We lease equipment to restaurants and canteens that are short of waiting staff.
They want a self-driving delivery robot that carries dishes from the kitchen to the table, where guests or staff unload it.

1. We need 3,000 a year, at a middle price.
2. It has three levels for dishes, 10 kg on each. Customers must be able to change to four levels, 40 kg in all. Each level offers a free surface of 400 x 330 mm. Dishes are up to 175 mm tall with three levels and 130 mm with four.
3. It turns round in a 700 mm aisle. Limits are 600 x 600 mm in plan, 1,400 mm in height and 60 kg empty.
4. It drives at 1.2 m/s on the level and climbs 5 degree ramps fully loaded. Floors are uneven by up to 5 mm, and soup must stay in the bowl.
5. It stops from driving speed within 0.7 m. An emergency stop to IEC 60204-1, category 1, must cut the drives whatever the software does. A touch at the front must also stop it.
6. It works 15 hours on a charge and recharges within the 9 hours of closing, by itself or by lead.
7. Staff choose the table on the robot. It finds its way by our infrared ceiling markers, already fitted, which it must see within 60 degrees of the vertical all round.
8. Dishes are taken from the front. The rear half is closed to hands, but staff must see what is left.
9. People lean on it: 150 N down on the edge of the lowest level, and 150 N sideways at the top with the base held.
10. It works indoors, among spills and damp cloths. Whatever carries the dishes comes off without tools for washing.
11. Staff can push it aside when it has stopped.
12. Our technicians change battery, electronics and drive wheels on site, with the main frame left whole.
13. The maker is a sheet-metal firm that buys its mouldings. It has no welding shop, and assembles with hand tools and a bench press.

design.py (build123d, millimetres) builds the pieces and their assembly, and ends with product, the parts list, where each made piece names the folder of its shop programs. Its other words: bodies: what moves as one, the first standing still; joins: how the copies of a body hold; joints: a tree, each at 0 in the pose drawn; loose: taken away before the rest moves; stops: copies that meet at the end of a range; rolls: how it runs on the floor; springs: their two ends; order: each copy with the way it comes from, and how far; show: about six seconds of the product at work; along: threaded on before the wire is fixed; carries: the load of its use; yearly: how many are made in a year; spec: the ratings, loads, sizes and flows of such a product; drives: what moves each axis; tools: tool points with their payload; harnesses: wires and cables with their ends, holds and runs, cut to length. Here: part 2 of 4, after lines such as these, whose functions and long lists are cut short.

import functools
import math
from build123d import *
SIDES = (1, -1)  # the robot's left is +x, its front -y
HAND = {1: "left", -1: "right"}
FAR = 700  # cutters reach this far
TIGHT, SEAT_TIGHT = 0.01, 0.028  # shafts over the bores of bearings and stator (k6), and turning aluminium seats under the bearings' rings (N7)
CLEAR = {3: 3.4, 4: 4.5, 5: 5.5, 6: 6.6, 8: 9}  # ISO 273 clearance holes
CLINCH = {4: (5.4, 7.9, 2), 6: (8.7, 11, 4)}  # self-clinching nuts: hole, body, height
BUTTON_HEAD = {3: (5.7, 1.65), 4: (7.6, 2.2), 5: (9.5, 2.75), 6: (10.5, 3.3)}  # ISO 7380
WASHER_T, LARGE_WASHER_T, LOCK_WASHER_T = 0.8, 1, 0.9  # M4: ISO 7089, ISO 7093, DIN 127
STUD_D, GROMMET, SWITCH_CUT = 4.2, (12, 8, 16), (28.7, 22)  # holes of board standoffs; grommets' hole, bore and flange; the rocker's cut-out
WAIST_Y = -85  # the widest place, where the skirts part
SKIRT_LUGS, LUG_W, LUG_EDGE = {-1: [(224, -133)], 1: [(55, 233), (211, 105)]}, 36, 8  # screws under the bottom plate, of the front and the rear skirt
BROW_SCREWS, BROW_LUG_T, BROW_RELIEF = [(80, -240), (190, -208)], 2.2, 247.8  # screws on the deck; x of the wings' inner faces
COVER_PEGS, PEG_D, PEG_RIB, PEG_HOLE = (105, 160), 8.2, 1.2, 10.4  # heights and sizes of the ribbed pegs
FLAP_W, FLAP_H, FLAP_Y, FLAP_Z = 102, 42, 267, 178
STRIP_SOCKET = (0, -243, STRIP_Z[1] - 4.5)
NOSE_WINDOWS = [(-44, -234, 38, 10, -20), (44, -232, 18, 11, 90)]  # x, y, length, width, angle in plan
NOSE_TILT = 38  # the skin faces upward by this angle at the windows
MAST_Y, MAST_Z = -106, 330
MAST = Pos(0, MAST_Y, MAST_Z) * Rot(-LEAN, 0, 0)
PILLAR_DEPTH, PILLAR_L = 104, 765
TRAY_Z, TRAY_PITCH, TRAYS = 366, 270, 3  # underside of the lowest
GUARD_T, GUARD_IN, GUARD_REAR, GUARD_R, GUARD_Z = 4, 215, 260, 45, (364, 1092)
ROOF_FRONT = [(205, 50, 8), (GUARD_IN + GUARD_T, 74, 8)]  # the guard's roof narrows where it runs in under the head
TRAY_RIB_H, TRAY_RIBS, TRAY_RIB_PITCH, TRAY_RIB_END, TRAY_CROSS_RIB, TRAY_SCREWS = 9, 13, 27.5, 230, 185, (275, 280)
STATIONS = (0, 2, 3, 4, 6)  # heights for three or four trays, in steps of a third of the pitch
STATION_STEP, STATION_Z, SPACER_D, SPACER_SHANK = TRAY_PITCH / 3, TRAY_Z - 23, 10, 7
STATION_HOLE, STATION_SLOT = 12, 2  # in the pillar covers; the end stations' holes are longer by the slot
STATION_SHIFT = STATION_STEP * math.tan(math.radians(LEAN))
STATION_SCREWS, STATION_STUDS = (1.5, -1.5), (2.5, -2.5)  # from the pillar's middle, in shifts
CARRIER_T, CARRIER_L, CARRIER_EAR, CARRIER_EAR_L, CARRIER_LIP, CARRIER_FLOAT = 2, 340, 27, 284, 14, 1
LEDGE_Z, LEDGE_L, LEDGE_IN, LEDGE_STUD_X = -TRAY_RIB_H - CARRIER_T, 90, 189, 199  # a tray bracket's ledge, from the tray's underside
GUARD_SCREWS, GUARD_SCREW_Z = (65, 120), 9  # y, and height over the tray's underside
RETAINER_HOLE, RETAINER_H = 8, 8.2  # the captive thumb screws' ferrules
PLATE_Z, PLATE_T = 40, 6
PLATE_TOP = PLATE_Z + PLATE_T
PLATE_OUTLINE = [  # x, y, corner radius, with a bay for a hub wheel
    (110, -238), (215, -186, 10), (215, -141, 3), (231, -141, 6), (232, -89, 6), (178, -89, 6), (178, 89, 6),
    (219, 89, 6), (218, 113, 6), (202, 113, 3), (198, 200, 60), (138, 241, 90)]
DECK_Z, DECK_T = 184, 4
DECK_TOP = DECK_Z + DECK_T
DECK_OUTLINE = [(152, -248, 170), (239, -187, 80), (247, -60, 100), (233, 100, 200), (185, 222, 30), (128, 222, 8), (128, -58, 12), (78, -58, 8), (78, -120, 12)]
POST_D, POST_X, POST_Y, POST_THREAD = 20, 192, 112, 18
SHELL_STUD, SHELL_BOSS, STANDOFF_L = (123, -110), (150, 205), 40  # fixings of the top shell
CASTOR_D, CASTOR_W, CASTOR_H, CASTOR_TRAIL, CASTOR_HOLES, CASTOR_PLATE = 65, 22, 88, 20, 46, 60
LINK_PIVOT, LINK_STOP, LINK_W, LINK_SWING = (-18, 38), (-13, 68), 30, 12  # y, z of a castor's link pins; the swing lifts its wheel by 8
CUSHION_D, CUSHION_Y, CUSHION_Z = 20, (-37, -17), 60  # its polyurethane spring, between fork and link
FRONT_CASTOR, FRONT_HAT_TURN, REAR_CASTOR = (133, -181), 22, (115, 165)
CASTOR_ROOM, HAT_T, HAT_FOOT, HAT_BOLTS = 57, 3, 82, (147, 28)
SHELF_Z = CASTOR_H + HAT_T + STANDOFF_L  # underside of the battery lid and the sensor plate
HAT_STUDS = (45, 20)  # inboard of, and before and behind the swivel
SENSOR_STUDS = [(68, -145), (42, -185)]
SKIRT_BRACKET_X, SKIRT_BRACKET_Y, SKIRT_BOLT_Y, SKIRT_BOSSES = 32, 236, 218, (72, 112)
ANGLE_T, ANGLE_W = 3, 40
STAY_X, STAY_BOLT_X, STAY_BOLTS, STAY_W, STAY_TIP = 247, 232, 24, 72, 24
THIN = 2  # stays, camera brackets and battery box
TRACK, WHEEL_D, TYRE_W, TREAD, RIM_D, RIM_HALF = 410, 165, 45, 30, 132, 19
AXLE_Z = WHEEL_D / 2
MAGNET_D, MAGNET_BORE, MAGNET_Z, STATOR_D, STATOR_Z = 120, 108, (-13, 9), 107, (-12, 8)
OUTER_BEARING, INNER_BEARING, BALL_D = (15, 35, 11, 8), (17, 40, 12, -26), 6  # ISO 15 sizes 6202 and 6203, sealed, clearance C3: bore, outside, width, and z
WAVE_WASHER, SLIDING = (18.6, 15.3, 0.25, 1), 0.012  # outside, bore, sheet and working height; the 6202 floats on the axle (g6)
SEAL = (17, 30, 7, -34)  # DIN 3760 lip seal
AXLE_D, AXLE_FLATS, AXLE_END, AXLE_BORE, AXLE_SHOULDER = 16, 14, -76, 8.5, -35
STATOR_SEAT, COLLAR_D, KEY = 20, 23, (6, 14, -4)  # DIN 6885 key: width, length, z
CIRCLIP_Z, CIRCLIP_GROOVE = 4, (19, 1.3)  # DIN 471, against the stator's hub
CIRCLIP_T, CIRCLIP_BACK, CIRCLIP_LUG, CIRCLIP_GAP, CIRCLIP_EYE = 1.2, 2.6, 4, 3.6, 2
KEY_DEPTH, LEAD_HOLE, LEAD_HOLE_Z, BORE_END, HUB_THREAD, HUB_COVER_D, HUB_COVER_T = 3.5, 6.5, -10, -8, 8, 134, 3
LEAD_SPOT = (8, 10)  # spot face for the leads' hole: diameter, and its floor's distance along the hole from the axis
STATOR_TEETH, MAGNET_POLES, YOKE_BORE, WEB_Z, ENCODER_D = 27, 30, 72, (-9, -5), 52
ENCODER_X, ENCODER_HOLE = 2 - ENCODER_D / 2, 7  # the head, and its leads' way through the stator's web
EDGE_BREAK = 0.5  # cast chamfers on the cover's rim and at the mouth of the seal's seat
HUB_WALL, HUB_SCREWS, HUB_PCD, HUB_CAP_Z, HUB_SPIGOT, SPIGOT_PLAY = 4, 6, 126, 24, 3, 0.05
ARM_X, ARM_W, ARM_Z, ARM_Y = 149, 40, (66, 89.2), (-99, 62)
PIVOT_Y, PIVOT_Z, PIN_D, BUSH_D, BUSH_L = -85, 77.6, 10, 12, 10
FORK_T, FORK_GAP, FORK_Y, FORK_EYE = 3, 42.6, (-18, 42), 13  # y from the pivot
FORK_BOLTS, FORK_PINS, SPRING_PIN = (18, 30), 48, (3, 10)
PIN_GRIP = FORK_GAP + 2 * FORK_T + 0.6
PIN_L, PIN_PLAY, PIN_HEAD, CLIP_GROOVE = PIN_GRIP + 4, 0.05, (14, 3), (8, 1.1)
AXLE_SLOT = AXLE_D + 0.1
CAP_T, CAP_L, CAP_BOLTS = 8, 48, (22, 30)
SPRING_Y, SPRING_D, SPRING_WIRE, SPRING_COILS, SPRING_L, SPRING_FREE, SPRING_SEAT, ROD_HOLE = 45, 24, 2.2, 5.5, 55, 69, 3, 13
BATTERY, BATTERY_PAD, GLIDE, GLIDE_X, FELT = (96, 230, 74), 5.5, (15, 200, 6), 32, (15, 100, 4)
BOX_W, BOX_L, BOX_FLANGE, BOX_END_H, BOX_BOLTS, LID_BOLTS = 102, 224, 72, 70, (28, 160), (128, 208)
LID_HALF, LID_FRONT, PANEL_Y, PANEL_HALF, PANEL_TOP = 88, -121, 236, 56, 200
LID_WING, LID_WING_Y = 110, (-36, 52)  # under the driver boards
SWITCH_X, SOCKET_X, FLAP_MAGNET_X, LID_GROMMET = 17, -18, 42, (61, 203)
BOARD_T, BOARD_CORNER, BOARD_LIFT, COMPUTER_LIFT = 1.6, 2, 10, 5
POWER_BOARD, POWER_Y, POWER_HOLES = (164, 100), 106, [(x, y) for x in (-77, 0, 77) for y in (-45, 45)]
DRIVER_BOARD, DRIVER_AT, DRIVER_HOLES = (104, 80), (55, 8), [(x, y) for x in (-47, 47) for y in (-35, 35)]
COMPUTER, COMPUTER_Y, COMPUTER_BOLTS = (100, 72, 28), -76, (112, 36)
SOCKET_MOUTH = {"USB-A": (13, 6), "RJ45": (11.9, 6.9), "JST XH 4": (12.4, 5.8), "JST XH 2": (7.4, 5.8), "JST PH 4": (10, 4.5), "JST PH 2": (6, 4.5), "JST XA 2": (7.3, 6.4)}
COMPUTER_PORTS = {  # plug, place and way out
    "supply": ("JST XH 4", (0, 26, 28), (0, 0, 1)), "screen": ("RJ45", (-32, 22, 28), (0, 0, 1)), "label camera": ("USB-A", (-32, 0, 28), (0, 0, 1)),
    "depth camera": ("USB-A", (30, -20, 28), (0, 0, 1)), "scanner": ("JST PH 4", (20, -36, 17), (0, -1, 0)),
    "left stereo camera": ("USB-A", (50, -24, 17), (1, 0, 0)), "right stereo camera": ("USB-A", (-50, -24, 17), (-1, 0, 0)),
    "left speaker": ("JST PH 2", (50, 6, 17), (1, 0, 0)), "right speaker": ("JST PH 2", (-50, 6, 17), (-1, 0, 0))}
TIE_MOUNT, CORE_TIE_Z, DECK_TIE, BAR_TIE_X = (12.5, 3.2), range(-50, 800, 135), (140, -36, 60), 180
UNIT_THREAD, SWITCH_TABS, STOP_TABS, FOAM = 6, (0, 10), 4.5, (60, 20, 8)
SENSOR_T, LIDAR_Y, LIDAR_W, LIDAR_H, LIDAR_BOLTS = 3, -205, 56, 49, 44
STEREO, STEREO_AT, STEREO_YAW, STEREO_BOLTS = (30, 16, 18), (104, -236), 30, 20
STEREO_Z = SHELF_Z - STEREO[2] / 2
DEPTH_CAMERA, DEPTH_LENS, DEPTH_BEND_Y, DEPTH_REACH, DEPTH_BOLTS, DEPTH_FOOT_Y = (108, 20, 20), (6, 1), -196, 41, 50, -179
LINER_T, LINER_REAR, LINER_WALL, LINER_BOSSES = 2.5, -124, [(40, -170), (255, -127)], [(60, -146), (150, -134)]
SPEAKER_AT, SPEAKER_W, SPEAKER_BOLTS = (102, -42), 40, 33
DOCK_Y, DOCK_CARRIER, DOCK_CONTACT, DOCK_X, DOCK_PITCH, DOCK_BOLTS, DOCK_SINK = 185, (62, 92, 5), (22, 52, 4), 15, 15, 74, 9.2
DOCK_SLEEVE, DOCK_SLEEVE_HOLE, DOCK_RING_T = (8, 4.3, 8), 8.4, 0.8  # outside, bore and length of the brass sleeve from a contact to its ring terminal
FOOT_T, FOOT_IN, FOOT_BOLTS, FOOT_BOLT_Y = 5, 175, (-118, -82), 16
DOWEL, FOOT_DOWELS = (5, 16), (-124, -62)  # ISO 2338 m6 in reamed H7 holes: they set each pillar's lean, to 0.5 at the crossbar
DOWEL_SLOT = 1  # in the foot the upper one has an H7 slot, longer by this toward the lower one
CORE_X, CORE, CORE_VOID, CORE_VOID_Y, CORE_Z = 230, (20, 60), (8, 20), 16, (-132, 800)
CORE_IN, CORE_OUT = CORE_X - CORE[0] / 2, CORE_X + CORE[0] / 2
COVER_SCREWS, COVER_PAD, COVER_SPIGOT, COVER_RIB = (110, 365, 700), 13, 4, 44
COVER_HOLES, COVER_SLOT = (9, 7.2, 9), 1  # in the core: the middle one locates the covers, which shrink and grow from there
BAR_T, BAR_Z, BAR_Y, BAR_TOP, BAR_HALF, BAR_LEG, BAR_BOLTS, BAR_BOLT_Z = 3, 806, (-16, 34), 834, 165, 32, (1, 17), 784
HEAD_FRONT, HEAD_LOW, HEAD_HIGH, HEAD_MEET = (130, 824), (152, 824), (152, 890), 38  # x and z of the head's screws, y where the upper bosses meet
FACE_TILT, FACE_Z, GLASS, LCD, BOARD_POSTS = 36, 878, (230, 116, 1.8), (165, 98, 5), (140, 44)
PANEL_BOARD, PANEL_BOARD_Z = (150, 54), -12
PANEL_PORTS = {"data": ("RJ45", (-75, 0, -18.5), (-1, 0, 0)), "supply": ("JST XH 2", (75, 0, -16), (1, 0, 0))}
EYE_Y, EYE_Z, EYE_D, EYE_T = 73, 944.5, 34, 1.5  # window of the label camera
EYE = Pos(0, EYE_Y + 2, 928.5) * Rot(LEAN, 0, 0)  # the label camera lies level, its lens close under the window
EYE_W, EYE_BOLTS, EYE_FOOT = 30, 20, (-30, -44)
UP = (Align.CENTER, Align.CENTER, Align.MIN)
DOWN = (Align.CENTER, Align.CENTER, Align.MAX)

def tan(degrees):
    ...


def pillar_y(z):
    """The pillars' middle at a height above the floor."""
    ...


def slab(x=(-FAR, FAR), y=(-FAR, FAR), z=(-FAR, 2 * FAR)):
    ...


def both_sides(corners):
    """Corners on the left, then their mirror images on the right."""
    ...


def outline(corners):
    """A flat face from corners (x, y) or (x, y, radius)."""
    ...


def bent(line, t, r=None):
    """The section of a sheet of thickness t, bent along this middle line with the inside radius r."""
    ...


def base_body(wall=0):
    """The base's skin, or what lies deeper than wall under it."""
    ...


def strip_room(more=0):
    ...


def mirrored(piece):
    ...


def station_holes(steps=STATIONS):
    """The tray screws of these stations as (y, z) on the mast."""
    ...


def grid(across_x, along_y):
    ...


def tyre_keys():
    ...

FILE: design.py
def make_tyre():
    """Vulcanised onto the drum."""
    r = WHEEL_D / 2
    with BuildPart() as tyre:
        with BuildSketch(Plane.XZ):
            half = [(RIM_D / 2, RIM_HALF), (RIM_D / 2 + 1.5, RIM_HALF), (RIM_D / 2 + 4, TYRE_W / 2), (r, TYRE_W / 2, 9)]
            add(outline([(x, -z, *rest) for x, z, *rest in half] + half[::-1]))
        revolve(axis=Axis.Z)
        add(tyre_keys())
        for side in SIDES:  # staggered tread
            with BuildSketch(Plane.XY.offset(2 * side)):
                with PolarLocations(r, TREAD, start_angle=side * 90 / TREAD):
                    Circle(1.6)
            extrude(amount=side * TYRE_W, mode=Mode.SUBTRACT)
    return tyre.part


# ---------------------------------------------------------------- chassis


def holes(plane, d, points, depth=FAR):
    """Drills at these points of a plane, to both sides."""
    return [plane * Solid.make_cylinder(d / 2, 2 * depth, Plane((u, v, -depth))) for u, v in points]


def around(centres, offsets):
    return [(x + u, y + v) for x, y in centres for u, v in offsets]


POSTS = grid(2 * POST_X, 2 * POST_Y)
SKIRT_BOLTS = both_sides([(SKIRT_BRACKET_X, -SKIRT_BOLT_Y)])
BATTERY_BOLT = (0, BATTERY[1] / 2 + SKIRT_BRACKET_Y - SKIRT_BOLT_Y)
FORK_HOLES = around([(0, sum(FORK_Y) / 2)], grid(*FORK_BOLTS))
FORK_PIN_HOLES = [(0, (sum(FORK_Y) + s * FORK_PINS) / 2) for s in SIDES]
PIVOTS = both_sides([(ARM_X, PIVOT_Y)])
CASTORS = {f"{row} {HAND[s]}": Pos(s * x, y) * Rot(0, 0, 90 - 90 * s + s * turn)  # the places of their brackets
           for row, (x, y), turn in (("rear", REAR_CASTOR, 0), ("front", FRONT_CASTOR, FRONT_HAT_TURN)) for s in SIDES}
HAT_HOLES = [tuple((hat * Pos(*at)).position)[:2] for hat in CASTORS.values() for at in grid(*HAT_BOLTS)]
SPEAKER_HOLES = both_sides(around([SPEAKER_AT], [(s * SPEAKER_BOLTS / 2,) * 2 for s in SIDES]))
DOCK_HOLES = [(0, DOCK_Y + s * DOCK_BOLTS / 2) for s in SIDES]
STAY_HOLES = both_sides([(STAY_BOLT_X, WAIST_Y + s * STAY_BOLTS / 2) for s in SIDES])
FOOT_HOLES = both_sides([(POST_X, -160), (POST_X, 0)])
DEPTH_HOLES = both_sides([(DEPTH_BOLTS / 2, DEPTH_FOOT_Y)])
FRONT_STUDS = both_sides(SENSOR_STUDS)
REAR_STUDS = both_sides([(REAR_CASTOR[0] - HAT_STUDS[0], REAR_CASTOR[1] + HAT_STUDS[1])])
BOARD_STUDS = around([(0, POWER_Y)], POWER_HOLES) + around(both_sides([DRIVER_AT]), DRIVER_HOLES)
COMPUTER_HOLES = around([(0, COMPUTER_Y)], grid(*COMPUTER_BOLTS))
LIDAR_HOLES = around([(0, LIDAR_Y)], grid(LIDAR_BOLTS, LIDAR_BOLTS))
STEREO_PLACES = [Pos(s * STEREO_AT[0], STEREO_AT[1], STEREO_Z) * Rot(0, 0, s * STEREO_YAW) for s in SIDES]
STEREO_HOLES = [tuple((place * Pos(s * STEREO_BOLTS / 2, 0)).position)[:2] for place in STEREO_PLACES for s in SIDES]
PLATE_TAPS = {3: SPEAKER_HOLES, 4: DOCK_HOLES + FRONT_STUDS + both_sides(SKIRT_LUGS[-1] + SKIRT_LUGS[1]),
              6: HAT_HOLES + around(PIVOTS, FORK_HOLES), 8: both_sides([(ARM_X, SPRING_Y)])}
DECK_TAPS = {4: DEPTH_HOLES + FOOT_HOLES + both_sides(BROW_SCREWS)}
HAT_NUTS = [(-HAT_STUDS[0], s * HAT_STUDS[1]) for s in SIDES]


def make_bottom_plate():
    with BuildPart() as plate:
        with BuildSketch():
            add(outline(both_sides(PLATE_OUTLINE)))
            with Locations(both_sides([REAR_CASTOR])):
                Circle(CASTOR_ROOM, mode=Mode.SUBTRACT)
            with Locations([CASTORS[f"front {HAND[s]}"] * Pos(0, -s * CASTOR_ROOM / 2) for s in SIDES]):  # open bays for the front castors
                SlotCenterToCenter(CASTOR_ROOM, 2 * CASTOR_ROOM, rotation=90, mode=Mode.SUBTRACT)
            with Locations(both_sides([SPEAKER_AT])):
                Circle(SPEAKER_W / 2 - 6, mode=Mode.SUBTRACT)
            with Locations(both_sides([SHELL_STUD])):  # the driver's way to the top shell's screws
                Circle(5.5, mode=Mode.SUBTRACT)
            with Locations((0, DOCK_Y)):
                RectangleRounded(2 * DOCK_X + 20, 2 * DOCK_PITCH + 24, 6, mode=Mode.SUBTRACT)
        extrude(amount=PLATE_T)
        for d, points in [*PLATE_TAPS.items(), (SPRING_PIN[0], around(PIVOTS, FORK_PIN_HOLES)), (CLEAR[8], POSTS), (CLEAR[4], [*SKIRT_BOLTS, *grid(*BOX_BOLTS), BATTERY_BOLT])]:
            add(holes(Plane.XY, d, points), mode=Mode.SUBTRACT)
    return plate.part


def make_deck():
    with BuildPart() as deck:
        with BuildSketch():
            add(outline(both_sides(DECK_OUTLINE)))
        extrude(amount=DECK_T)
        for d, points in [*DECK_TAPS.items(), (CLEAR[8], POSTS), (CLEAR[4], STAY_HOLES + both_sides([SHELL_STUD, SHELL_BOSS, *LINER_BOSSES]))]:
            add(holes(Plane.XY, d, points), mode=Mode.SUBTRACT)
    return deck.part


def make_post():
    length = DECK_Z - PLATE_TOP
    with BuildPart() as post:
        Cylinder(POST_D / 2, length, align=UP)
        chamfer(post.edges().filter_by(GeomType.CIRCLE), 0.5)
        for end in (Pos(0, 0, length), Rot(180, 0, 0)):
            with Locations(end):
                Cylinder(4, POST_THREAD, align=DOWN, mode=Mode.SUBTRACT)
                Cylinder(3.4, POST_THREAD + 3, align=DOWN, mode=Mode.SUBTRACT)
    return post.part


def make_castor_bracket():
    """A hat over a castor's opening; z = 0 is the floor."""
    leg, low, top = CASTOR_ROOM + HAT_T / 2, PLATE_TOP + HAT_T / 2, CASTOR_H + HAT_T / 2
    with BuildPart() as hat:
        with BuildSketch(Plane.XZ):
            add(bent(both_sides([(HAT_FOOT, low), (leg, low), (leg, top)]), HAT_T))
        extrude(amount=CASTOR_PLATE / 2 + 2, both=True)
        ends = hat.edges().filter_by(Axis.Z).group_by(Axis.X)
        chamfer(ends[0] + ends[-1], 12)
        for d, points in ((CLINCH[6][0], grid(CASTOR_HOLES, CASTOR_HOLES)), (CLEAR[6], grid(*HAT_BOLTS)), (CLINCH[4][0], HAT_NUTS)):
            add(holes(Plane.XY, d, points), mode=Mode.SUBTRACT)
    return hat.part


def make_angle_bracket():
    """Two hold the front skirt, and one the battery. Drawn facing rearward, on the middle line."""
    low, upright = PLATE_TOP + ANGLE_T / 2, SKIRT_BRACKET_Y - ANGLE_T / 2
    with BuildPart() as bracket:
        with BuildSketch(Plane.YZ):
            add(bent([(SKIRT_BOLT_Y - 9, low), (upright, low), (upright, SKIRT_BOSSES[1] + 8)], ANGLE_T))
        extrude(amount=ANGLE_W / 2, both=True)
        fillet(bracket.edges().filter_by(Axis.Y).group_by(Axis.Z)[-1], 4)
        add(holes(Plane.XY, CLINCH[4][0], [(0, SKIRT_BOLT_Y)]) + holes(Plane.XZ, CLEAR[4], [(0, z) for z in SKIRT_BOSSES]), mode=Mode.SUBTRACT)
    return bracket.part


def make_side_stay():
    """Hangs from the deck behind the skirts' joint, with the grommets for a round cover."""
    with BuildPart() as stay:
        with BuildSketch(Plane.XZ):
            add(bent([(STAY_BOLT_X - 8, DECK_Z - THIN / 2), (STAY_X - THIN / 2, DECK_Z - THIN / 2), (STAY_X - THIN / 2, 0)], THIN))
        extrude(amount=STAY_W, both=True)
        with BuildSketch(Plane.YZ):
            add(outline(both_sides([(STAY_W / 2, DECK_TOP), (STAY_W / 2, COVER_PEGS[1], 8), (STAY_TIP / 2, COVER_PEGS[0] - 14, 8)])))
        extrude(amount=FAR, mode=Mode.INTERSECT)
        add(holes(Plane.XY, CLINCH[4][0], [(STAY_BOLT_X, s * STAY_BOLTS / 2) for s in SIDES]) + holes(Plane.YZ, GROMMET[0], [(0, z) for z in COVER_PEGS]), mode=Mode.SUBTRACT)
    return stay.part


BOX_FRONT = -BATTERY[1] / 2 - BATTERY_PAD


def make_battery_box():
    """A channel from which the battery slides rearward, between the castors."""
    side, front, low, top = (BOX_W + THIN) / 2, BOX_FRONT - THIN / 2, PLATE_TOP + THIN / 2, SHELF_Z - THIN / 2
    with BuildPart() as box:
        with BuildSketch(Plane.XZ):  # side walls with flanges for the lid
            add(bent(both_sides([(BOX_FLANGE, top), (side, top), (side, low)]), THIN))
        extrude(amount=BOX_L / 2, both=True)
        with BuildSketch(Plane.YZ):  # front wall
            add(bent([(0, low), (front, low), (front, PLATE_TOP + BOX_END_H)], THIN))
        extrude(amount=BOX_W / 2 - 2 * THIN, both=True)
        fillet(box.edges().filter_by(Axis.Y).group_by(Axis.Y)[0], 6)
        add(holes(Plane.XY, CLINCH[4][0], grid(*BOX_BOLTS) + grid(*LID_BOLTS)), mode=Mode.SUBTRACT)
    return box.part


def make_battery_lid():
    """It carries the boards, and its rear end turns up as the panel for switch and socket."""
    mid = SHELF_Z + THIN / 2
    with BuildPart() as lid:
        with BuildSketch(Plane.XY.offset(SHELF_Z)):
            wing = [(LID_HALF, LID_WING_Y[0], 6), *[(LID_WING, y, 6) for y in LID_WING_Y], (LID_HALF, LID_WING_Y[1], 6)]
            add(outline(both_sides([(LID_HALF, LID_FRONT, 10), *wing, (LID_HALF, PANEL_Y - 36, 10), (PANEL_HALF, PANEL_Y - 16)])))
        extrude(amount=THIN)
        with BuildSketch(Plane.YZ):
            add(bent([(PANEL_Y - 20, mid), (PANEL_Y - THIN / 2, mid), (PANEL_Y - THIN / 2, PANEL_TOP)], THIN))
        extrude(amount=PANEL_HALF, both=True)
        fillet(lid.edges().filter_by(Axis.Y).group_by(Axis.Z)[-1], 6)
        with BuildSketch(Plane.XZ):
            with Locations((SWITCH_X, FLAP_Z)):
                Rectangle(*SWITCH_CUT)
            with Locations((SOCKET_X, FLAP_Z)):
                Circle(8.1)  # GX16 panel hole
        extrude(amount=-FAR, mode=Mode.SUBTRACT)
        for d, points in ((CLEAR[4], grid(*LID_BOLTS) + REAR_STUDS), (STUD_D, BOARD_STUDS + COMPUTER_HOLES), (GROMMET[0], [LID_GROMMET])):
            add(holes(Plane.XY, d, points), mode=Mode.SUBTRACT)
    return lid.part


def make_sensor_plate():
    with BuildPart() as plate:
        with BuildSketch():
            add(outline(both_sides([(100, -248, 6), (124, -234, 6), (82, -175, 10), (82, -136, 6)])))
        extrude(amount=SENSOR_T)
        add(holes(Plane.XY, CLEAR[4], FRONT_STUDS) + holes(Plane.XY, CLEAR[3], LIDAR_HOLES + STEREO_HOLES), mode=Mode.SUBTRACT)
    return plate.part


DEPTH_SEAT = Pos(0, DEPTH_BEND_Y, DECK_TOP + THIN / 2) * Rot(-NOSE_TILT, 0, 0) * Pos(0, -DEPTH_REACH, THIN / 2)  # -y is the depth camera's view


def make_depth_camera_bracket():
    tip = (DEPTH_SEAT * Pos(0, -8, -THIN / 2)).position
    with BuildPart() as bracket:
        with BuildSketch(Plane.YZ):
            add(bent([(DEPTH_FOOT_Y + 8, DECK_TOP + THIN / 2), (DEPTH_BEND_Y, DECK_TOP + THIN / 2), (tip.Y, tip.Z)], THIN))
        extrude(amount=DEPTH_BOLTS / 2 + 8, both=True)
        add(holes(Plane.XY, CLEAR[4], DEPTH_HOLES) + holes(Plane(DEPTH_SEAT), CLEAR[3], both_sides([(DEPTH_BOLTS / 2, 0)]), 5), mode=Mode.SUBTRACT)
    return bracket.part


DOCK_POLES = both_sides([(DOCK_X, -DOCK_PITCH)])
DOCK_FIXINGS = both_sides([(DOCK_X, 0), (DOCK_X, DOCK_PITCH)])


def make_dock_carrier():
    with BuildPart() as carrier:
        with BuildSketch():
            RectangleRounded(*DOCK_CARRIER[:2], 8)
        extrude(amount=DOCK_CARRIER[2])
        add(holes(Plane.XY, CLEAR[4], DOCK_FIXINGS + [(0, s * DOCK_BOLTS / 2) for s in SIDES]) + holes(Plane.XY, DOCK_SLEEVE_HOLE, DOCK_POLES), mode=Mode.SUBTRACT)
    return carrier.part


def make_dock_contact():
    """Its contact face is on top."""
    with BuildPart() as contact:
        with BuildSketch():
            RectangleRounded(*DOCK_CONTACT[:2], 4)
        extrude(amount=DOCK_CONTACT[2])
        with Locations([(0, k * DOCK_PITCH, DOCK_CONTACT[2]) for k in (-1, 0, 1)]):
            CounterSinkHole(CLEAR[4] / 2, DOCK_SINK / 2, counter_sink_angle=90)
    return contact.part


# ---------------------------------------------------------------- suspension


def make_pivot_fork():
    """Two spring pins set its direction on the bottom plate."""
    leg, top, (front, rear) = (FORK_GAP + FORK_T) / 2, PIVOT_Z + FORK_EYE, FORK_Y
    with BuildPart() as fork:
        with BuildSketch(Plane.XZ):
            add(bent(both_sides([(leg, top), (leg, PLATE_TOP + FORK_T / 2)]), FORK_T))
        extrude(amount=rear, both=True)
        with BuildSketch(Plane.YZ):
            add(outline([(front, PLATE_Z), (rear, PLATE_Z), (rear, ARM_Z[0], 5), (FORK_EYE, top, 8), (front, top, 8)]))
        extrude(amount=FAR, both=True, mode=Mode.INTERSECT)
        add(holes(Plane.YZ, PIN_D, [(0, PIVOT_Z)]) + holes(Plane.XY, CLEAR[6], FORK_HOLES) + holes(Plane.XY, SPRING_PIN[0], FORK_PIN_HOLES), mode=Mode.SUBTRACT)
    return fork.part


def make_pivot_pin():
    """The head bears on z = 0; the groove takes a DIN 6799 clip, size 8."""
    with BuildPart() as pin:
        Cylinder(PIN_HEAD[0] / 2, PIN_HEAD[1], align=DOWN)
        Cylinder((PIN_D - PIN_PLAY) / 2, PIN_L, align=UP)
        chamfer(pin.edges().filter_by(GeomType.CIRCLE).sort_by(Axis.Z)[-1], 0.8)
        with BuildSketch(Plane.XY.offset(PIN_GRIP)):
            Circle(PIN_D)
            Circle(CLIP_GROOVE[0] / 2, mode=Mode.SUBTRACT)
        extrude(amount=CLIP_GROOVE[1], mode=Mode.SUBTRACT)
    return pin.part


def make_swing_arm():
    with BuildPart() as arm:
        with BuildSketch(Plane.XY.offset(ARM_Z[0])):
            add(outline(both_sides([(ARM_W / 2, y) for y in ARM_Y])))
        extrude(amount=ARM_Z[1] - ARM_Z[0])
        with Locations((0, 0, AXLE_Z - AXLE_FLATS / 2)):  # the axle lies on one flat and stands 0.3 proud, for the cap to clamp
            Box(ARM_W, AXLE_SLOT, AXLE_D, align=UP, mode=Mode.SUBTRACT)
        with Locations((0, SPRING_Y, ARM_Z[1])):
            CounterBoreHole(ROD_HOLE / 2, SPRING_D / 2 + 1, SPRING_SEAT)
        add(holes(Plane.YZ, BUSH_D, [(PIVOT_Y, PIVOT_Z)]) + holes(Plane.XY, 6, grid(*CAP_BOLTS)), mode=Mode.SUBTRACT)
    return arm.part


def make_axle_cap():
    with BuildPart() as cap:
        with BuildSketch():
            RectangleRounded(ARM_W, CAP_L, 5)
            with GridLocations(*CAP_BOLTS, 2, 2):
                Circle(CLEAR[6] / 2, mode=Mode.SUBTRACT)
        extrude(amount=CAP_T)
    return cap.part


def ring(outer, bore, low, high):
    with BuildPart() as piece:
        with BuildSketch(Plane.XY.offset(low)):
            Circle(outer / 2)
            Circle(bore / 2, mode=Mode.SUBTRACT)
        extrude(amount=high - low)
    return piece.part


def make_spring():
    """4.2 N/mm, set by its rod to 59 N, which is 90 N at the tyre."""
    return ring(SPRING_D, SPRING_D - 2 * SPRING_WIRE, 0, SPRING_L)  # the coil's envelope


# ---------------------------------------------------------------- hub motor


def turned(profile):
    """A body of revolution from corners (diameter, z) or (diameter, z, radius)."""
    with BuildPart() as piece:
        with BuildSketch(Plane.XZ):
            add(outline([(c[0] / 2, *c[1:]) for c in profile]))
        revolve(axis=Axis.Z)
    return piece.part


def axle_profile():
    """From the clamped end outward: clamp, seal and inner bearing, collar, stator seat, outer bearing."""
    inner, outer, seat = INNER_BEARING[0] + TIGHT, OUTER_BEARING[0] - SLIDING, STATOR_SEAT + TIGHT
    collar, shoulder, tip = sum(INNER_BEARING[2:]), OUTER_BEARING[3] - WAVE_WASHER[3], sum(OUTER_BEARING[2:])
    return [(AXLE_D - 1, AXLE_END), (AXLE_D, AXLE_END + 0.5), (AXLE_D, AXLE_SHOULDER - 1), (inner, AXLE_SHOULDER), (inner, collar), (COLLAR_D, collar),
            (COLLAR_D, STATOR_Z[0]), (seat, STATOR_Z[0]), (seat, shoulder - 0.3), (seat - 0.6, shoulder), (outer, shoulder), (outer, tip - 0.5), (outer - 1, tip)]


def make_axle():
    with BuildPart() as axle:
        add(turned([(AXLE_BORE, BORE_END), (AXLE_BORE, AXLE_END), *axle_profile(), (0, sum(OUTER_BEARING[2:])), (0, BORE_END + 0.3 * AXLE_BORE)]))
        add(ring(COLLAR_D, CIRCLIP_GROOVE[0], CIRCLIP_Z, CIRCLIP_Z + CIRCLIP_GROOVE[1]), mode=Mode.SUBTRACT)
        with Locations([(s * (AXLE_FLATS / 2 + 2), 0, AXLE_END) for s in SIDES]):
            Box(4, AXLE_D, ARM_W, align=UP, mode=Mode.SUBTRACT)
        with BuildSketch(Plane.YZ.offset(STATOR_SEAT / 2 - KEY_DEPTH)):
            with Locations((0, KEY[2])):
                SlotOverall(KEY[1], KEY[0], rotation=90)
        extrude(amount=KEY[0], mode=Mode.SUBTRACT)
        for d, start in ((LEAD_HOLE, 0), LEAD_SPOT):  # the leads' slanting way into the bore, and its spot face
            with BuildSketch(Plane((0, 0, LEAD_HOLE_Z), z_dir=(-1, 0, 1)).offset(start)):
                Circle(d / 2)
            extrude(amount=STATOR_SEAT, mode=Mode.SUBTRACT)
    return axle.part


HUB_HOLES = [(HUB_PCD / 2 * math.cos(k * math.tau / HUB_SCREWS), HUB_PCD / 2 * math.sin(k * math.tau / HUB_SCREWS)) for k in range(HUB_SCREWS)]


def bearing_seat(size):
    return size[1] - SEAT_TIGHT, *size[2:]


def drum_body(stock=0):
    """The drum as turned or, with stock, as cast with draft on its seats."""
    seat, width, low = bearing_seat(OUTER_BEARING)
    web, mouth, lead = RIM_HALF - HUB_WALL, -RIM_HALF - stock, 0.5
    return turned([
        (0, HUB_CAP_Z), (seat + 6, HUB_CAP_Z, 3), (seat + 14, RIM_HALF, 3), (RIM_D + stock, RIM_HALF), (RIM_D + 3 * stock, mouth), (MAGNET_D + 2 * lead - 2 * stock, mouth),
        (MAGNET_D - stock, mouth + lead), (MAGNET_D - 3 * stock, MAGNET_Z[1] - stock), (MAGNET_D - 3, MAGNET_Z[1] - stock), (MAGNET_D - 4, web, 2),
        (seat + 9, web, 2), (seat + 8, low, 1), (seat + 2 * lead - 2 * stock, low), (seat - stock, low + lead), (seat - 3 * stock, low + width - stock),
        (seat - 5 + stock, low + width - stock), (seat - 6, low + width + 1), (0, low + width + 1)])


def make_hub_drum():
    with BuildPart() as drum:
        add(drum_body())
        add(tyre_keys(), mode=Mode.SUBTRACT)
        mouth = Plane.XY.offset(-RIM_HALF)
        add(holes(mouth, 3, HUB_HOLES, HUB_THREAD) + holes(mouth, 2.5, HUB_HOLES, HUB_THREAD + 2), mode=Mode.SUBTRACT)
    return drum.part


def hub_cover_body(stock=0):
    seat, width, low = bearing_seat(INNER_BEARING)
    back, face, spigot, lead = -RIM_HALF - HUB_COVER_T, -RIM_HALF + stock, MAGNET_D - SPIGOT_PLAY, 0.5
    return turned([
        (SEAL[1] - 3 * stock, SEAL[3] + EDGE_BREAK + 1.5 * stock), (SEAL[1] + 2 * EDGE_BREAK, SEAL[3]), (seat, SEAL[3], 1), (seat + 12, back, 3),
        (HUB_COVER_D - 2 * EDGE_BREAK, back), (HUB_COVER_D + stock, back + EDGE_BREAK + stock / 2), (HUB_COVER_D + 2 * stock, face), (spigot + 2 * stock, face),
        (spigot + stock, HUB_SPIGOT - RIM_HALF - lead), (spigot - 2 * lead + 2 * stock, HUB_SPIGOT - RIM_HALF), (spigot - 6, HUB_SPIGOT - RIM_HALF), (spigot - 7, -RIM_HALF, 1),
        (seat + 8.5, -RIM_HALF, 0.8), (seat + 8, low + width), (seat + 2 * lead - 2 * stock, low + width), (seat - stock, low + width - lead),
        (seat - 3 * stock, low + stock), (SEAL[1] - stock, low + stock)])


def make_hub_cover():
    with BuildPart() as cover:
        add(hub_cover_body())
        add(holes(Plane.XY, CLEAR[3], HUB_HOLES), mode=Mode.SUBTRACT)
    return cover.part


# ---------------------------------------------------------------- mast, carriers and guard


def on_mast(y, z):
    """A point of the mast's side view, as (y, z) of the robot."""
    return tuple((MAST * Pos(0, y, z)).position)[1:]


CORE_FOOT_HOLES = [(s * FOOT_BOLT_Y, z) for z in FOOT_BOLTS for s in SIDES]
CORE_DOWEL_HOLES = [(0, z) for z in FOOT_DOWELS]
CORE_BAR_HOLES = [(y, BAR_BOLT_Z) for y in BAR_BOLTS]


def make_left_pillar_foot():
    """An angle that spans two posts, with a tall lug for the core."""
    front, rear = -172, POST_Y + 16
    lug = [(*on_mast(y, z), 6) for y, z in both_sides([(28, FOOT_BOLTS[1] + 12), (10, FOOT_DOWELS[1] + 9)])]
    with BuildPart() as foot:
        with BuildSketch(Plane.XZ):
            add(bent([(FOOT_IN, DECK_TOP + FOOT_T / 2), (CORE_IN - FOOT_T / 2, DECK_TOP + FOOT_T / 2), (CORE_IN - FOOT_T / 2, MAST_Z)], FOOT_T))
        extrude(amount=-front, both=True)
        with BuildSketch(Plane.YZ):
            add(outline([(front, DECK_Z), (rear, DECK_Z), (rear, DECK_TOP + 26, 5), (-75, DECK_TOP + 36, 12), *lug, (front, DECK_TOP + 26, 10)]))
        extrude(amount=FAR, mode=Mode.INTERSECT)
        add(holes(Plane.YZ, CLEAR[6], [on_mast(*p) for p in CORE_FOOT_HOLES]) + holes(Plane.XY, CLEAR[8], POSTS) + holes(Plane.XY, CLEAR[4], FOOT_HOLES), mode=Mode.SUBTRACT)
        with BuildSketch(Plane(MAST * Plane.YZ.location)):  # the lower dowel locates the core, and the upper one sets its lean
            with Locations(CORE_DOWEL_HOLES[0]):
                Circle(DOWEL[0] / 2)
            with Locations(CORE_DOWEL_HOLES[1]):
                SlotCenterToCenter(DOWEL_SLOT, DOWEL[0], rotation=90)
        extrude(amount=FAR, mode=Mode.SUBTRACT)
    return foot.part


def make_right_pillar_foot():
    return mirrored(make_left_pillar_foot())


def make_pillar_core():
    with BuildPart() as core:
        with BuildSketch(Plane.XY.offset(CORE_Z[0])):
            RectangleRounded(*CORE, 2)
            with GridLocations(0, 2 * CORE_VOID_Y, 1, 2):
                RectangleRounded(*CORE_VOID, 2, mode=Mode.SUBTRACT)
        extrude(amount=CORE_Z[1] - CORE_Z[0])
        for d, points in ((6, CORE_FOOT_HOLES), (5, station_holes() + CORE_BAR_HOLES), (DOWEL[0], CORE_DOWEL_HOLES), *[(d, [(0, z)]) for d, z in zip(COVER_HOLES, COVER_SCREWS)]):
            add(holes(Plane.YZ, d, points), mode=Mode.SUBTRACT)
    return core.part


EYE_FOOT_HOLES = [(x, 12) for x in EYE_FOOT]


def make_crossbar():
    mid = BAR_Z + BAR_T / 2
    with BuildPart() as bar:
        with BuildSketch(Plane.XZ.offset(-sum(BAR_Y) / 2)):  # legs down the outer faces of the cores
            add(bent(both_sides([(CORE_OUT + BAR_T / 2, BAR_BOLT_Z - 10), (CORE_OUT + BAR_T / 2, mid)]), BAR_T, 4))
        extrude(amount=BAR_LEG / 2, both=True)
        with BuildSketch(Plane.YZ):  # flanges for the head's shells
            add(bent([(BAR_Y[0] + BAR_T / 2, BAR_TOP), (BAR_Y[0] + BAR_T / 2, mid), (BAR_Y[1] - BAR_T / 2, mid), (BAR_Y[1] - BAR_T / 2, BAR_TOP)], BAR_T, 4))
        extrude(amount=BAR_HALF, both=True)
        add(holes(Plane.XZ.offset(-BAR_Y[0]), 4, both_sides([HEAD_FRONT]), 5) + holes(Plane.XY, CLINCH[4][0], EYE_FOOT_HOLES, 2 * FAR), mode=Mode.SUBTRACT)
        add(holes(Plane.YZ, CLEAR[5], CORE_BAR_HOLES), mode=Mode.SUBTRACT)
        rear = Plane.XZ.offset(-BAR_Y[1])
        add(holes(rear, CLINCH[4][0], both_sides([HEAD_LOW]), 5) + holes(rear, 9, both_sides([HEAD_FRONT]), 5), mode=Mode.SUBTRACT)  # nuts, and the driver's way to the front screws
    return bar.part


def make_label_camera_bracket():
    side, low = -(EYE_W + THIN) / 2, BAR_Z + BAR_T + THIN / 2
    with BuildPart() as bracket:
        with BuildSketch(Plane.XZ):
            add(bent([(EYE_FOOT[1] - 7, low), (side, low), (side, EYE_Z)], THIN))
        extrude(amount=100, both=True)
        with BuildSketch(Plane.YZ):
            add(outline([(2, BAR_Z), (22, BAR_Z), (22, BAR_TOP + 2, 6), (90, 912, 6), (90, 936, 4), (62, 936, 4), (44, 900), (2, BAR_TOP - 2, 6)]))
        extrude(amount=-FAR, mode=Mode.INTERSECT)
        cheek = Plane(EYE * Plane.YZ.location)
        add(holes(Plane.XY, CLEAR[4], EYE_FOOT_HOLES, 2 * FAR) + holes(cheek, CLEAR[3], both_sides([(EYE_BOLTS / 2, 0)])) + [cheek * Solid.make_box(11, 5, 40, Plane((-5.5, -2.5, -20)))], mode=Mode.SUBTRACT)
    return bracket.part


CARRIER_HOLES = sorted({pillar_y(STATION_Z) + k * STATION_SHIFT for k in {step + s for step in STATIONS for s in STATION_STUDS}})
LEDGE_SCREWS = [(k * STATION_SHIFT, STATION_Z - TRAY_Z) for k in STATION_SCREWS]
LEDGE_STUDS = [(LEDGE_STUD_X, k * STATION_SHIFT) for k in STATION_STUDS]


def make_tray_bracket():
    """Screwed to a pillar's core through its two spacers; the carrier drops over the studs in its ledge."""
    upright, ledge = GUARD_IN - ANGLE_T / 2, LEDGE_Z - ANGLE_T / 2
    with BuildPart() as bracket:
        with BuildSketch(Plane.XZ):
            add(bent([(LEDGE_IN, ledge), (upright, ledge), (upright, STATION_Z - TRAY_Z - 8)], ANGLE_T))
        extrude(amount=LEDGE_L / 2, both=True)
        fillet(bracket.edges().filter_by(Axis.X).group_by(Axis.Z)[0] + bracket.edges().filter_by(Axis.Z).group_by(Axis.X)[0], 5)
        add(holes(Plane.YZ, SPACER_SHANK, LEDGE_SCREWS) + holes(Plane.XY, 5, LEDGE_STUDS), mode=Mode.SUBTRACT)
    return bracket.part

def make_tray_carrier():
    """z = 0 is the tray's underside. It has a pair of slots a side for each station, as the pillars lean; its ears carry the guard."""
    mid, ear = -TRAY_RIB_H - CARRIER_T / 2, GUARD_IN - CARRIER_T / 2
    with BuildPart() as carrier:
        with BuildSketch(Plane.XZ):
            add(bent(both_sides([(ear, CARRIER_EAR - TRAY_RIB_H), (ear, mid)]), CARRIER_T))
        extrude(amount=CARRIER_EAR_L / 2, both=True)
        fillet(carrier.edges().filter_by(Axis.X).group_by(Axis.Z)[-1], 12)
        with BuildSketch(Plane.YZ):  # stiffening lips
            add(bent(both_sides([(CARRIER_L / 2, -TRAY_RIB_H - CARRIER_LIP), (CARRIER_L / 2, mid)]), CARRIER_T))
        extrude(amount=ear - 8, both=True)
        fillet(carrier.edges().filter_by(Axis.Y).group_by(Axis.Z)[0], 6)
        with BuildSketch():
            with GridLocations(180, 0, 2, 1):
                RectangleRounded(150, 230, 20)
            with Locations(both_sides([(LEDGE_STUD_X, y) for y in CARRIER_HOLES])):
                SlotCenterToCenter(2 * CARRIER_FLOAT, CLEAR[5])
        extrude(amount=-20, mode=Mode.SUBTRACT)
        add(holes(Plane.XY, RETAINER_HOLE, grid(*TRAY_SCREWS)) + holes(Plane.YZ, CLINCH[4][0], [(y, GUARD_SCREW_Z) for y in GUARD_SCREWS]), mode=Mode.SUBTRACT)
    return carrier.part


GUARD_HOLES = [(y, TRAY_Z + GUARD_SCREW_Z + k * TRAY_PITCH) for k in range(TRAYS) for y in GUARD_SCREWS]


def make_guard():
    side, behind = GUARD_IN + GUARD_T / 2, PILLAR_DEPTH / 2 - 2
    with BuildPart() as guard:
        with BuildSketch():
            add(bent(both_sides([(side, MAST_Y), (side, GUARD_REAR + GUARD_T / 2)]), GUARD_T, GUARD_R))
        extrude(amount=2 * FAR)
        with BuildSketch(Plane.YZ):  # its front edges follow the pillars
            add(outline([*[(pillar_y(z) + behind, z, 5) for z in GUARD_Z], *[(FAR, z) for z in GUARD_Z[::-1]]]))
        extrude(amount=FAR, both=True, mode=Mode.INTERSECT)
        add(holes(Plane.YZ, CLEAR[5], GUARD_HOLES), mode=Mode.SUBTRACT)
    return guard.part


def make_guard_roof():
    """Cemented on the guard's top edge; it keeps hands off the top tray behind the head."""
    with BuildPart() as roof:
        with BuildSketch():
            add(outline(both_sides([*ROOF_FRONT, (GUARD_IN + GUARD_T, GUARD_REAR + GUARD_T, GUARD_R + GUARD_T)])))
        extrude(amount=GUARD_T)
    return roof.part


def circuit_board(size, mounting):
    with BuildPart() as board:
        with BuildSketch():
            RectangleRounded(*size, BOARD_CORNER)
            with Locations(mounting):
                Circle(1.6, mode=Mode.SUBTRACT)
        extrude(amount=BOARD_T)
    return board.part


def make_power_board():
    return circuit_board(POWER_BOARD, POWER_HOLES)


def make_driver_board():
    return circuit_board(DRIVER_BOARD, DRIVER_HOLES)


# ---------------------------------------------------------------- standard parts


def screw(d, head, socket, depth):
    """A turned screw with a hexagon socket in its head."""
    with BuildPart() as piece:
        add(turned(head))
        with BuildSketch(Plane.XY.offset(head[-1][1])):
            RegularPolygon(socket * d / 2, 6, major_radius=False)
        extrude(amount=-depth * d, mode=Mode.SUBTRACT)
    return piece.part


def shank(d, length):
    return [(0, -length), (0.8 * d, -length), (d, 0.1 * d - length)]


def make_button_screw(d, length):
    across, high = BUTTON_HEAD[d]
    return screw(d, [*shank(d, length), (d, 0), (across, 0), (across, 0.2 * high), (0.76 * across, 0.8 * high, 0.7 * d), (0.45 * across, high), (0, high)], 0.64, 0.35)


def make_cap_screw(d, length):
    across = 1.5 * d + 1
    return screw(d, [*shank(d, length), (d, 0), (across, 0), (across, d, 0.1 * d), (0, d)], 0.8, 0.5)


def make_countersunk_screw(d, length):
    return screw(d, [*shank(d, length), (d, -0.62 * d), (2.24 * d, 0), (0, 0)], 0.62, 0.4)


def make_tapping_screw(length):
    with BuildPart() as piece:
        add(turned([(0, -length), (0.7, -length), (3.5, 2.8 - length), (3.5, 0), (6.6, 0), (6.6, 2.9, 1.4), (0, 2.9)]))
        with Locations([Pos(0, 0, 2.9) * Rot(0, 0, angle) for angle in (0, 90)]):
            Box(3.4, 0.8, 1.6, align=DOWN, mode=Mode.SUBTRACT)
    return piece.part


def make_nut(d, flats, height):
    with BuildPart() as nut:
        with BuildSketch():
            RegularPolygon(flats / 2, 6, major_radius=False)
            Circle(d / 2, mode=Mode.SUBTRACT)
        extrude(amount=height)
    return nut.part


def make_clinch_nut(d):
    hole, body, height = CLINCH[d]
    return turned([(d, -0.9), (hole, -0.9), (hole, 0), (body, 0), (body, height), (d, height)])


def make_hexagon_standoff(length):
    with BuildPart() as standoff:
        with BuildSketch():
            RegularPolygon(3.5, 6, major_radius=False)
        extrude(amount=length)
        Cylinder(2, 8, align=DOWN)
        with Locations((0, 0, length)):
            Hole(2, 10)
    return standoff.part


def make_flange_nut():
    with BuildPart() as nut:
        add([make_nut(5, 8, 5), turned([(5, 0), (11.8, 0), (11.8, 1), (5, 2.2)])])
    return nut.part


def make_lock_nut():
    with BuildPart() as nut:
        add([make_nut(4, 7, 3.2), turned([(4, 3.2), (6.6, 3.2), (5.6, 5), (4, 5)])])
    return nut.part


def make_lock_washer():
    """Pressed flat."""
    with BuildPart() as washer:
        add(ring(7.6, 4.1, 0, LOCK_WASHER_T))
        add(slab((-0.25, 0.25), (-5, 0)), mode=Mode.SUBTRACT)
    return washer.part


def make_thumb_screw():
    """Screwed home. The knob's lip is rolled in behind the retainer's flange, and hangs on it once the thread is free."""
    knob = [(13.8, RETAINER_H), (13.8, 1.1), (10.7, 1.1), (10.7, 0.3), (16, 0.3, 0.4), (16, 11.5, 1), (0, 11.5)]
    return turned([*shank(4, 8), (4, RETAINER_H), *knob])  # without its knurl and the spring inside


def make_screw_retainer():
    flange, tip = RETAINER_H - 0.8, -CARRIER_T
    return turned([(5.5, tip), (RETAINER_HOLE + 0.06, tip), (RETAINER_HOLE + 0.06, 0), (9.2, 0), (9.2, flange), (12.2, flange), (12.2, RETAINER_H), (5.5, RETAINER_H)])


def make_dowel():
    d, length = DOWEL
    return turned([(0, 0), (d - 1, 0), (d, 0.5), (d, length - 0.5), (d - 1, length), (0, length)])


def make_spacer():
    length, bore, knurl = CORE_IN - GUARD_IN, 5.1, SPACER_SHANK + 0.06
    tip = length + ANGLE_T - 0.2
    return turned([(bore, 0), (SPACER_D - 1, 0), (SPACER_D, 0.5), (SPACER_D, length), (knurl, length), (knurl, tip), (bore, tip)])


def make_spring_pin():
    d, length = SPRING_PIN
    with BuildPart() as pin:
        add(turned([(0.6 * d, 0), (0.8 * d, 0), (d, 0.6), (d, length - 0.6), (0.8 * d, length), (0.6 * d, length)]))
        add(slab((-0.18, 0.18), (-d, 0)), mode=Mode.SUBTRACT)
    return pin.part


def make_wave_washer():
    """At its working height; free, it stands 1.9 high."""
    outside, bore, t, height = WAVE_WASHER
    turns = [math.radians(a) for a in range(0, 360, 10)]
    rims = [Edge.make_spline([(d / 2 * math.cos(a), d / 2 * math.sin(a), (height - t) * (1 + math.cos(3 * a)) / 2) for a in turns], periodic=True) for d in (bore, outside)]
    with BuildPart() as washer:
        extrude(Face.make_surface_from_curves(*rims), amount=t, dir=(0, 0, 1))
    return washer.part


def make_e_clip():
    with BuildPart() as clip:
        add(ring(16, CLIP_GROOVE[0], 0, 1))
        with Locations((5, 0)):
            Box(10, 6.8, 2, mode=Mode.SUBTRACT)
    return clip.part


def make_circlip():
    """Sprung into its groove, with the gap toward -y."""
    inner, eye_x = CIRCLIP_GROOVE[0] / 2, (CIRCLIP_GAP + CIRCLIP_LUG) / 2
    with BuildPart() as clip:
        with BuildSketch() as flat:
            with Locations((0, 0.2 * CIRCLIP_BACK)):
                Circle(inner + 0.8 * CIRCLIP_BACK)
            with Locations(both_sides([(eye_x, -0.6 * inner)])):
                Rectangle(CIRCLIP_LUG, inner + CIRCLIP_LUG, align=(Align.CENTER, Align.MAX))
            Circle(inner + CIRCLIP_LUG, mode=Mode.INTERSECT)
            Circle(inner, mode=Mode.SUBTRACT)
            Rectangle(CIRCLIP_GAP, inner + 2 * CIRCLIP_LUG, align=(Align.CENTER, Align.MAX), mode=Mode.SUBTRACT)
            fillet(flat.vertices(), 0.15 * CIRCLIP_BACK)
            with Locations(both_sides([(eye_x, -math.sqrt((inner + CIRCLIP_LUG - CIRCLIP_EYE) ** 2 - eye_x**2))])):
                Circle(CIRCLIP_EYE / 2, mode=Mode.SUBTRACT)
        extrude(amount=CIRCLIP_T)
    return clip.part


def make_bush():
    return turned([(PIN_D, 1 - BUSH_L), (BUSH_D - 0.8, 1 - BUSH_L), (BUSH_D, 1.8 - BUSH_L), (BUSH_D, 0), (18, 0), (18, 1), (PIN_D, 1)])


def make_grommet():
    hole, bore, flange = GROMMET
    return turned([(bore, -2), (flange, -2, 1.5), (flange, 0), (hole, 0), (hole, THIN), (flange, THIN), (flange, THIN + 2, 1.5), (bore, THIN + 2)])


def make_hole_plug():
    d = STATION_HOLE - 0.1
    return turned([(0, 0), (d - 1.7, 0), (d - 1.7, -3.9), (d - 0.3, -3.9), (d + 0.7, -3.4), (d, -3.4), (d, 0), (15.5, 0), (15.5, 1, 0.8), (0, 1)])


def make_tie_mount():
    width, height = TIE_MOUNT
    with BuildPart() as mount:
        Box(width, width, 1, align=UP)
        Box(5, 7, height, align=UP)
        with Locations((0, 0, 1)):
            Box(5, 4, 1.3, align=UP, mode=Mode.SUBTRACT)
    return mount.part


def make_key():
    with BuildPart() as key:
        with BuildSketch():
            SlotOverall(KEY[1], KEY[0])
        extrude(amount=KEY[0])
    return key.part


def race(size):
    return size[0] + 0.32 * (size[1] - size[0])


def make_inner_ring(size):
    with BuildPart() as inner:
        add(ring(race(size), size[0], 0, size[2]))
        with Locations((0, 0, size[2] / 2)):
            Torus(sum(size[:2]) / 4, BALL_D / 2 + 0.05, mode=Mode.SUBTRACT)  # raceway
    return inner.part


def make_outer_ring(size):
    with BuildPart() as outer:
        add(turned([(race(size) + 0.6, 0), (size[1], 0, 0.6), (size[1], size[2], 0.6), (race(size) + 0.6, size[2])]))
        with Locations((0, 0, size[2] / 2)):
            Torus(sum(size[:2]) / 4, BALL_D / 2)  # the row of balls
    return outer.part


def make_shaft_seal():
    shaft, bore, width, _ = SEAL
    return turned([(shaft + 2, 0), (bore, 0), (bore, width), (bore - 3, width), (bore - 3, 2), (shaft + 5, 2), (shaft + 5, width - 1), (shaft + 1.5, width - 1), (shaft, width - 2)])


def block(width, length, height, r):
    with BuildPart() as piece:
        with BuildSketch():
            RectangleRounded(width, length, r)
        extrude(amount=height)
    return piece.part


# ---------------------------------------------------------------- bought units


def make_castor_plate():
    """z = 0 is the floor, as for the fork and the link."""
    with BuildPart() as plate:
        with Locations((0, 0, CASTOR_H - 2.5)):
            add(block(CASTOR_PLATE, CASTOR_PLATE, 2.5, 5))
            add(turned([(0, -12), (11, -12), (11, -10.2), (8, -10.2), (8, -3.8), (37, -3.8), (29, 0), (0, 0)]))  # upper race and king pin
        add(holes(Plane.XY, CLEAR[6], grid(CASTOR_HOLES, CASTOR_HOLES)), mode=Mode.SUBTRACT)
    return plate.part


CASTOR_AXLE = Pos(0, CASTOR_TRAIL, CASTOR_D / 2) * Rot(0, 90, 0)


def make_castor_fork():
    """Its front web seats the spring, and slots in its cheeks end the link's swing."""
    crown, cheek, front, (y, z) = CASTOR_H - 10.5, LINK_W / 2 + 1.2, CUSHION_Y[0] - 2, LINK_PIVOT
    stroke = (LINK_STOP[1] - z) * tan(LINK_SWING)
    with BuildPart() as fork:
        with BuildSketch(Plane.XZ):
            add(bent(both_sides([(cheek, 0), (cheek, crown - 1)]), 2))
        extrude(amount=CASTOR_D, both=True)
        with BuildSketch(Plane.YZ):
            add(outline([(front, crown), (front, CUSHION_Z - 14, 4), (y - 6, z - 7, 6), (y + 7, z - 7, 6), (20, crown - 8, 4), (20, crown)]))
            with Locations((LINK_STOP[0] - stroke / 2, LINK_STOP[1] + 0.2)):
                RectangleRounded(stroke + 4, 4.8, 1.8, mode=Mode.SUBTRACT)
        extrude(amount=CASTOR_D, both=True, mode=Mode.INTERSECT)
        add([ring(40, 8.2, crown, crown + 4), slab((-cheek, cheek), (front, CUSHION_Y[0]), (CUSHION_Z - 11, crown - 1))])
        Hole(4.1, CASTOR_H)
        add(holes(Plane.YZ, 6, [LINK_PIVOT], cheek))
    return fork.part


def make_castor_link():
    """A bell crank: the wheel trails on one arm, and the other bears on the spring."""
    (y, z), seat, top, axle = LINK_PIVOT, CUSHION_Y[1], LINK_STOP[1] + 4, CASTOR_D / 2
    with BuildPart() as link:
        with BuildSketch(Plane.YZ):
            add(outline([(y - 7, z - 6, 5), (CASTOR_TRAIL + 7, axle - 7, 6), (CASTOR_TRAIL + 7, axle + 6, 6), (seat + 8, top, 3), (seat, top), (seat, z + 10), (y - 7, z + 5, 4)]))
        extrude(amount=LINK_W / 2, both=True)
        gap = (2 - LINK_W / 2, LINK_W / 2 - 2)
        add([slab(gap, y=(seat + 2, FAR)), slab(gap, z=(0, CUSHION_Z - 11)), *holes(Plane.YZ, 6.2, [LINK_PIVOT])], mode=Mode.SUBTRACT)
        add(holes(Plane.YZ, 6, [(CASTOR_TRAIL, axle)], LINK_W / 2) + holes(Plane.YZ, 4, [LINK_STOP], LINK_W / 2 + 2.2))
    return link.part


def make_castor_spring():
    """As fitted; free, it is 1.4 longer."""
    return ring(CUSHION_D, 6, 0, CUSHION_Y[1] - CUSHION_Y[0])


def make_castor_wheel():
    half = [(6.2, CASTOR_W / 2 + 1.8), (15, CASTOR_W / 2 + 1.8), (15, 4), (44, 4), (46, CASTOR_W / 2), (CASTOR_D, CASTOR_W / 2, 5)]
    return turned([(d, -z, *r) for d, z, *r in half] + half[::-1])


def make_stator():
    with BuildPart() as stator:
        with BuildSketch(Plane.XY.offset(STATOR_Z[0])):
            Circle(STATOR_D / 2)
            Circle(YOKE_BORE / 2, mode=Mode.SUBTRACT)
            with PolarLocations(STATOR_D / 2, STATOR_TEETH):
                Rectangle(26, 5, mode=Mode.SUBTRACT)
        extrude(amount=STATOR_Z[1] - STATOR_Z[0])
        add([ring(YOKE_BORE + 1, STATOR_SEAT, *WEB_Z), ring(30, STATOR_SEAT, STATOR_Z[0], CIRCLIP_Z)])
        add(slab((0, STATOR_SEAT / 2 + 2.8), (-KEY[0] / 2, KEY[0] / 2)), mode=Mode.SUBTRACT)  # keyway
        add(slab((-20, 0), (-5, 5), (WEB_Z[1], 20)), mode=Mode.SUBTRACT)  # notch for the leads
        add(holes(Plane.XY, ENCODER_HOLE, [(ENCODER_X, 0)]), mode=Mode.SUBTRACT)
    return stator.part


def make_windings():
    with BuildPart() as windings:
        low, high = STATOR_Z[0] - 3.5, STATOR_Z[1] + 3.5
        add(turned([(STATOR_D - 25, low, 3), (STATOR_D - 4, low, 3), (STATOR_D - 4, high, 3), (STATOR_D - 25, high, 3)]))
        add(make_stator(), mode=Mode.SUBTRACT)
    return windings.part


def make_magnet_ring():
    with BuildPart() as rotor:
        add(ring(MAGNET_D - 0.1, MAGNET_BORE, *MAGNET_Z))
        with PolarLocations(MAGNET_BORE / 2, MAGNET_POLES):
            Box(5, 1, TYRE_W, mode=Mode.SUBTRACT)
    return rotor.part


def port_planes(ports):
    """Each socket's mouth: z points out, x along its row of contacts."""
    return {name: Plane(at, (0, 1, 0) if way[0] else (1, 0, 0), way) for name, (_, at, way) in ports.items()}


def mouths(ports):
    return [plane.offset(-6) * block(*SOCKET_MOUTH[ports[name][0]], 6, 0.3) for name, plane in port_planes(ports).items()]


def make_computer():
    with BuildPart() as computer:
        add([block(*COMPUTER, 3), block(COMPUTER_BOLTS[0] + 10, COMPUTER_BOLTS[1] + 12, 4, 3)])
        with Locations((-2, -10, COMPUTER[2])), GridLocations(5, 0, 8, 1):  # cooling fins
            Box(3, 44, 6, align=DOWN, mode=Mode.SUBTRACT)
        with Locations((38, 22, COMPUTER[2])):  # Wi-Fi aerial
            add(turned([(0, 0), (10, 0), (8, 50, 3), (0, 50)]))
        add(mouths(COMPUTER_PORTS) + holes(Plane.XY, CLEAR[3], grid(*COMPUTER_BOLTS)), mode=Mode.SUBTRACT)
    return computer.part


def make_scanner():
    with BuildPart() as scanner:
        add(block(LIDAR_W, LIDAR_W, 28, 6))
        add(turned([(0, 28), (LIDAR_W - 3, 28), (LIDAR_W - 7, LIDAR_H, 3), (0, LIDAR_H)]))
        add(holes(Plane.XY, 3, grid(LIDAR_BOLTS, LIDAR_BOLTS), UNIT_THREAD), mode=Mode.SUBTRACT)
    return scanner.part


def camera(size, lenses, bolts, face):
    """A camera that looks along -y, with two tapped holes at the height face."""
    with BuildPart() as unit:
        add(block(*size, 2))
        eyes = holes(Plane.XZ.offset(size[1] / 2), 8, [(x, size[2] / 2) for x in lenses], 1)
        add(eyes + holes(Plane.XY.offset(face), 3, both_sides([(bolts / 2, 0)]), UNIT_THREAD), mode=Mode.SUBTRACT)
    return unit.part


def make_depth_camera():
    """Each lens stands close behind the middle of a window in the nose, which leaves it a field of 72 x 48 degrees."""
    with BuildPart() as unit:
        add(camera(DEPTH_CAMERA, (), DEPTH_BOLTS, 0))
        with BuildSketch(Plane.XZ.offset(DEPTH_CAMERA[1] / 2)):
            with Locations([(x, DEPTH_CAMERA[2] / 2) for x, *_ in NOSE_WINDOWS]):
                Circle(DEPTH_LENS[0] / 2)
        extrude(amount=DEPTH_LENS[1])
    return unit.part


def make_label_camera():
    with BuildPart() as unit:
        Box(EYE_W, EYE_W, 10)
        add(turned([(0, 5), (24, 5), (24, 9), (14, 9), (14, 14, 1), (0, 14)]))  # ring of infrared lamps, and the lens
        with BuildSketch(Plane.YZ.offset(-EYE_W / 2)):  # USB-C receptacle
            SlotOverall(9, 3.2)
            SlotOverall(8.3, 2.5, mode=Mode.SUBTRACT)
        extrude(amount=-THIN)
        add(holes(Plane.YZ.offset(-EYE_W / 2), 3, both_sides([(EYE_BOLTS / 2, 0)]), UNIT_THREAD), mode=Mode.SUBTRACT)
    return unit.part


def make_display():
    """Bonded behind the glass, with four tapped posts for its board."""
    with BuildPart() as display:
        Box(*LCD, align=DOWN)
        with Locations(grid(*BOARD_POSTS)):
            add(ring(5.5, 3, PANEL_BOARD_Z + BOARD_T, -LCD[2]))
    return display.part


def make_panel_board():
    with BuildPart() as board:
        with Locations((0, 0, PANEL_BOARD_Z)):
            add(block(*PANEL_BOARD, BOARD_T, 2))
            with Locations((25, 0)):
                Box(28, 28, 6, align=DOWN)  # heat sink
            for plug, (x, y, z), (way, _, _) in PANEL_PORTS.values():
                with Locations((x - 8 * way, y)):
                    Box(16, SOCKET_MOUTH[plug][0] + 3, 2 * (PANEL_BOARD_Z - z), align=DOWN)
        add(mouths(PANEL_PORTS) + holes(Plane.XY, 3.2, grid(*BOARD_POSTS)), mode=Mode.SUBTRACT)
    return board.part


def make_contact_strip():
    with BuildPart() as strip:
        add(strip_room())
        add(base_body(-0.1), mode=Mode.SUBTRACT)
        with Locations(Plane(STRIP_SOCKET, (1, 0, 0), (0, 1, 0))):
            Box(10, 8, 11, align=DOWN)
            Box(*SOCKET_MOUTH["JST XA 2"], 6, align=DOWN, mode=Mode.SUBTRACT)
    return strip.part


def make_speaker():
    """It lies on its face."""
    with BuildPart() as speaker:
        add([block(SPEAKER_W, SPEAKER_W, 2, 3), turned([(0, 2), (36, 2), (24, 10), (30, 10), (30, 20), (0, 20)])])
        with Locations((0, -16, 2)):
            Box(14, 6, 4, align=UP)  # tag strip
        Cone(16, 6, 6, align=UP, mode=Mode.SUBTRACT)
        add(holes(Plane.XY, 3.2, grid(SPEAKER_BOLTS, SPEAKER_BOLTS)), mode=Mode.SUBTRACT)
    return speaker.part
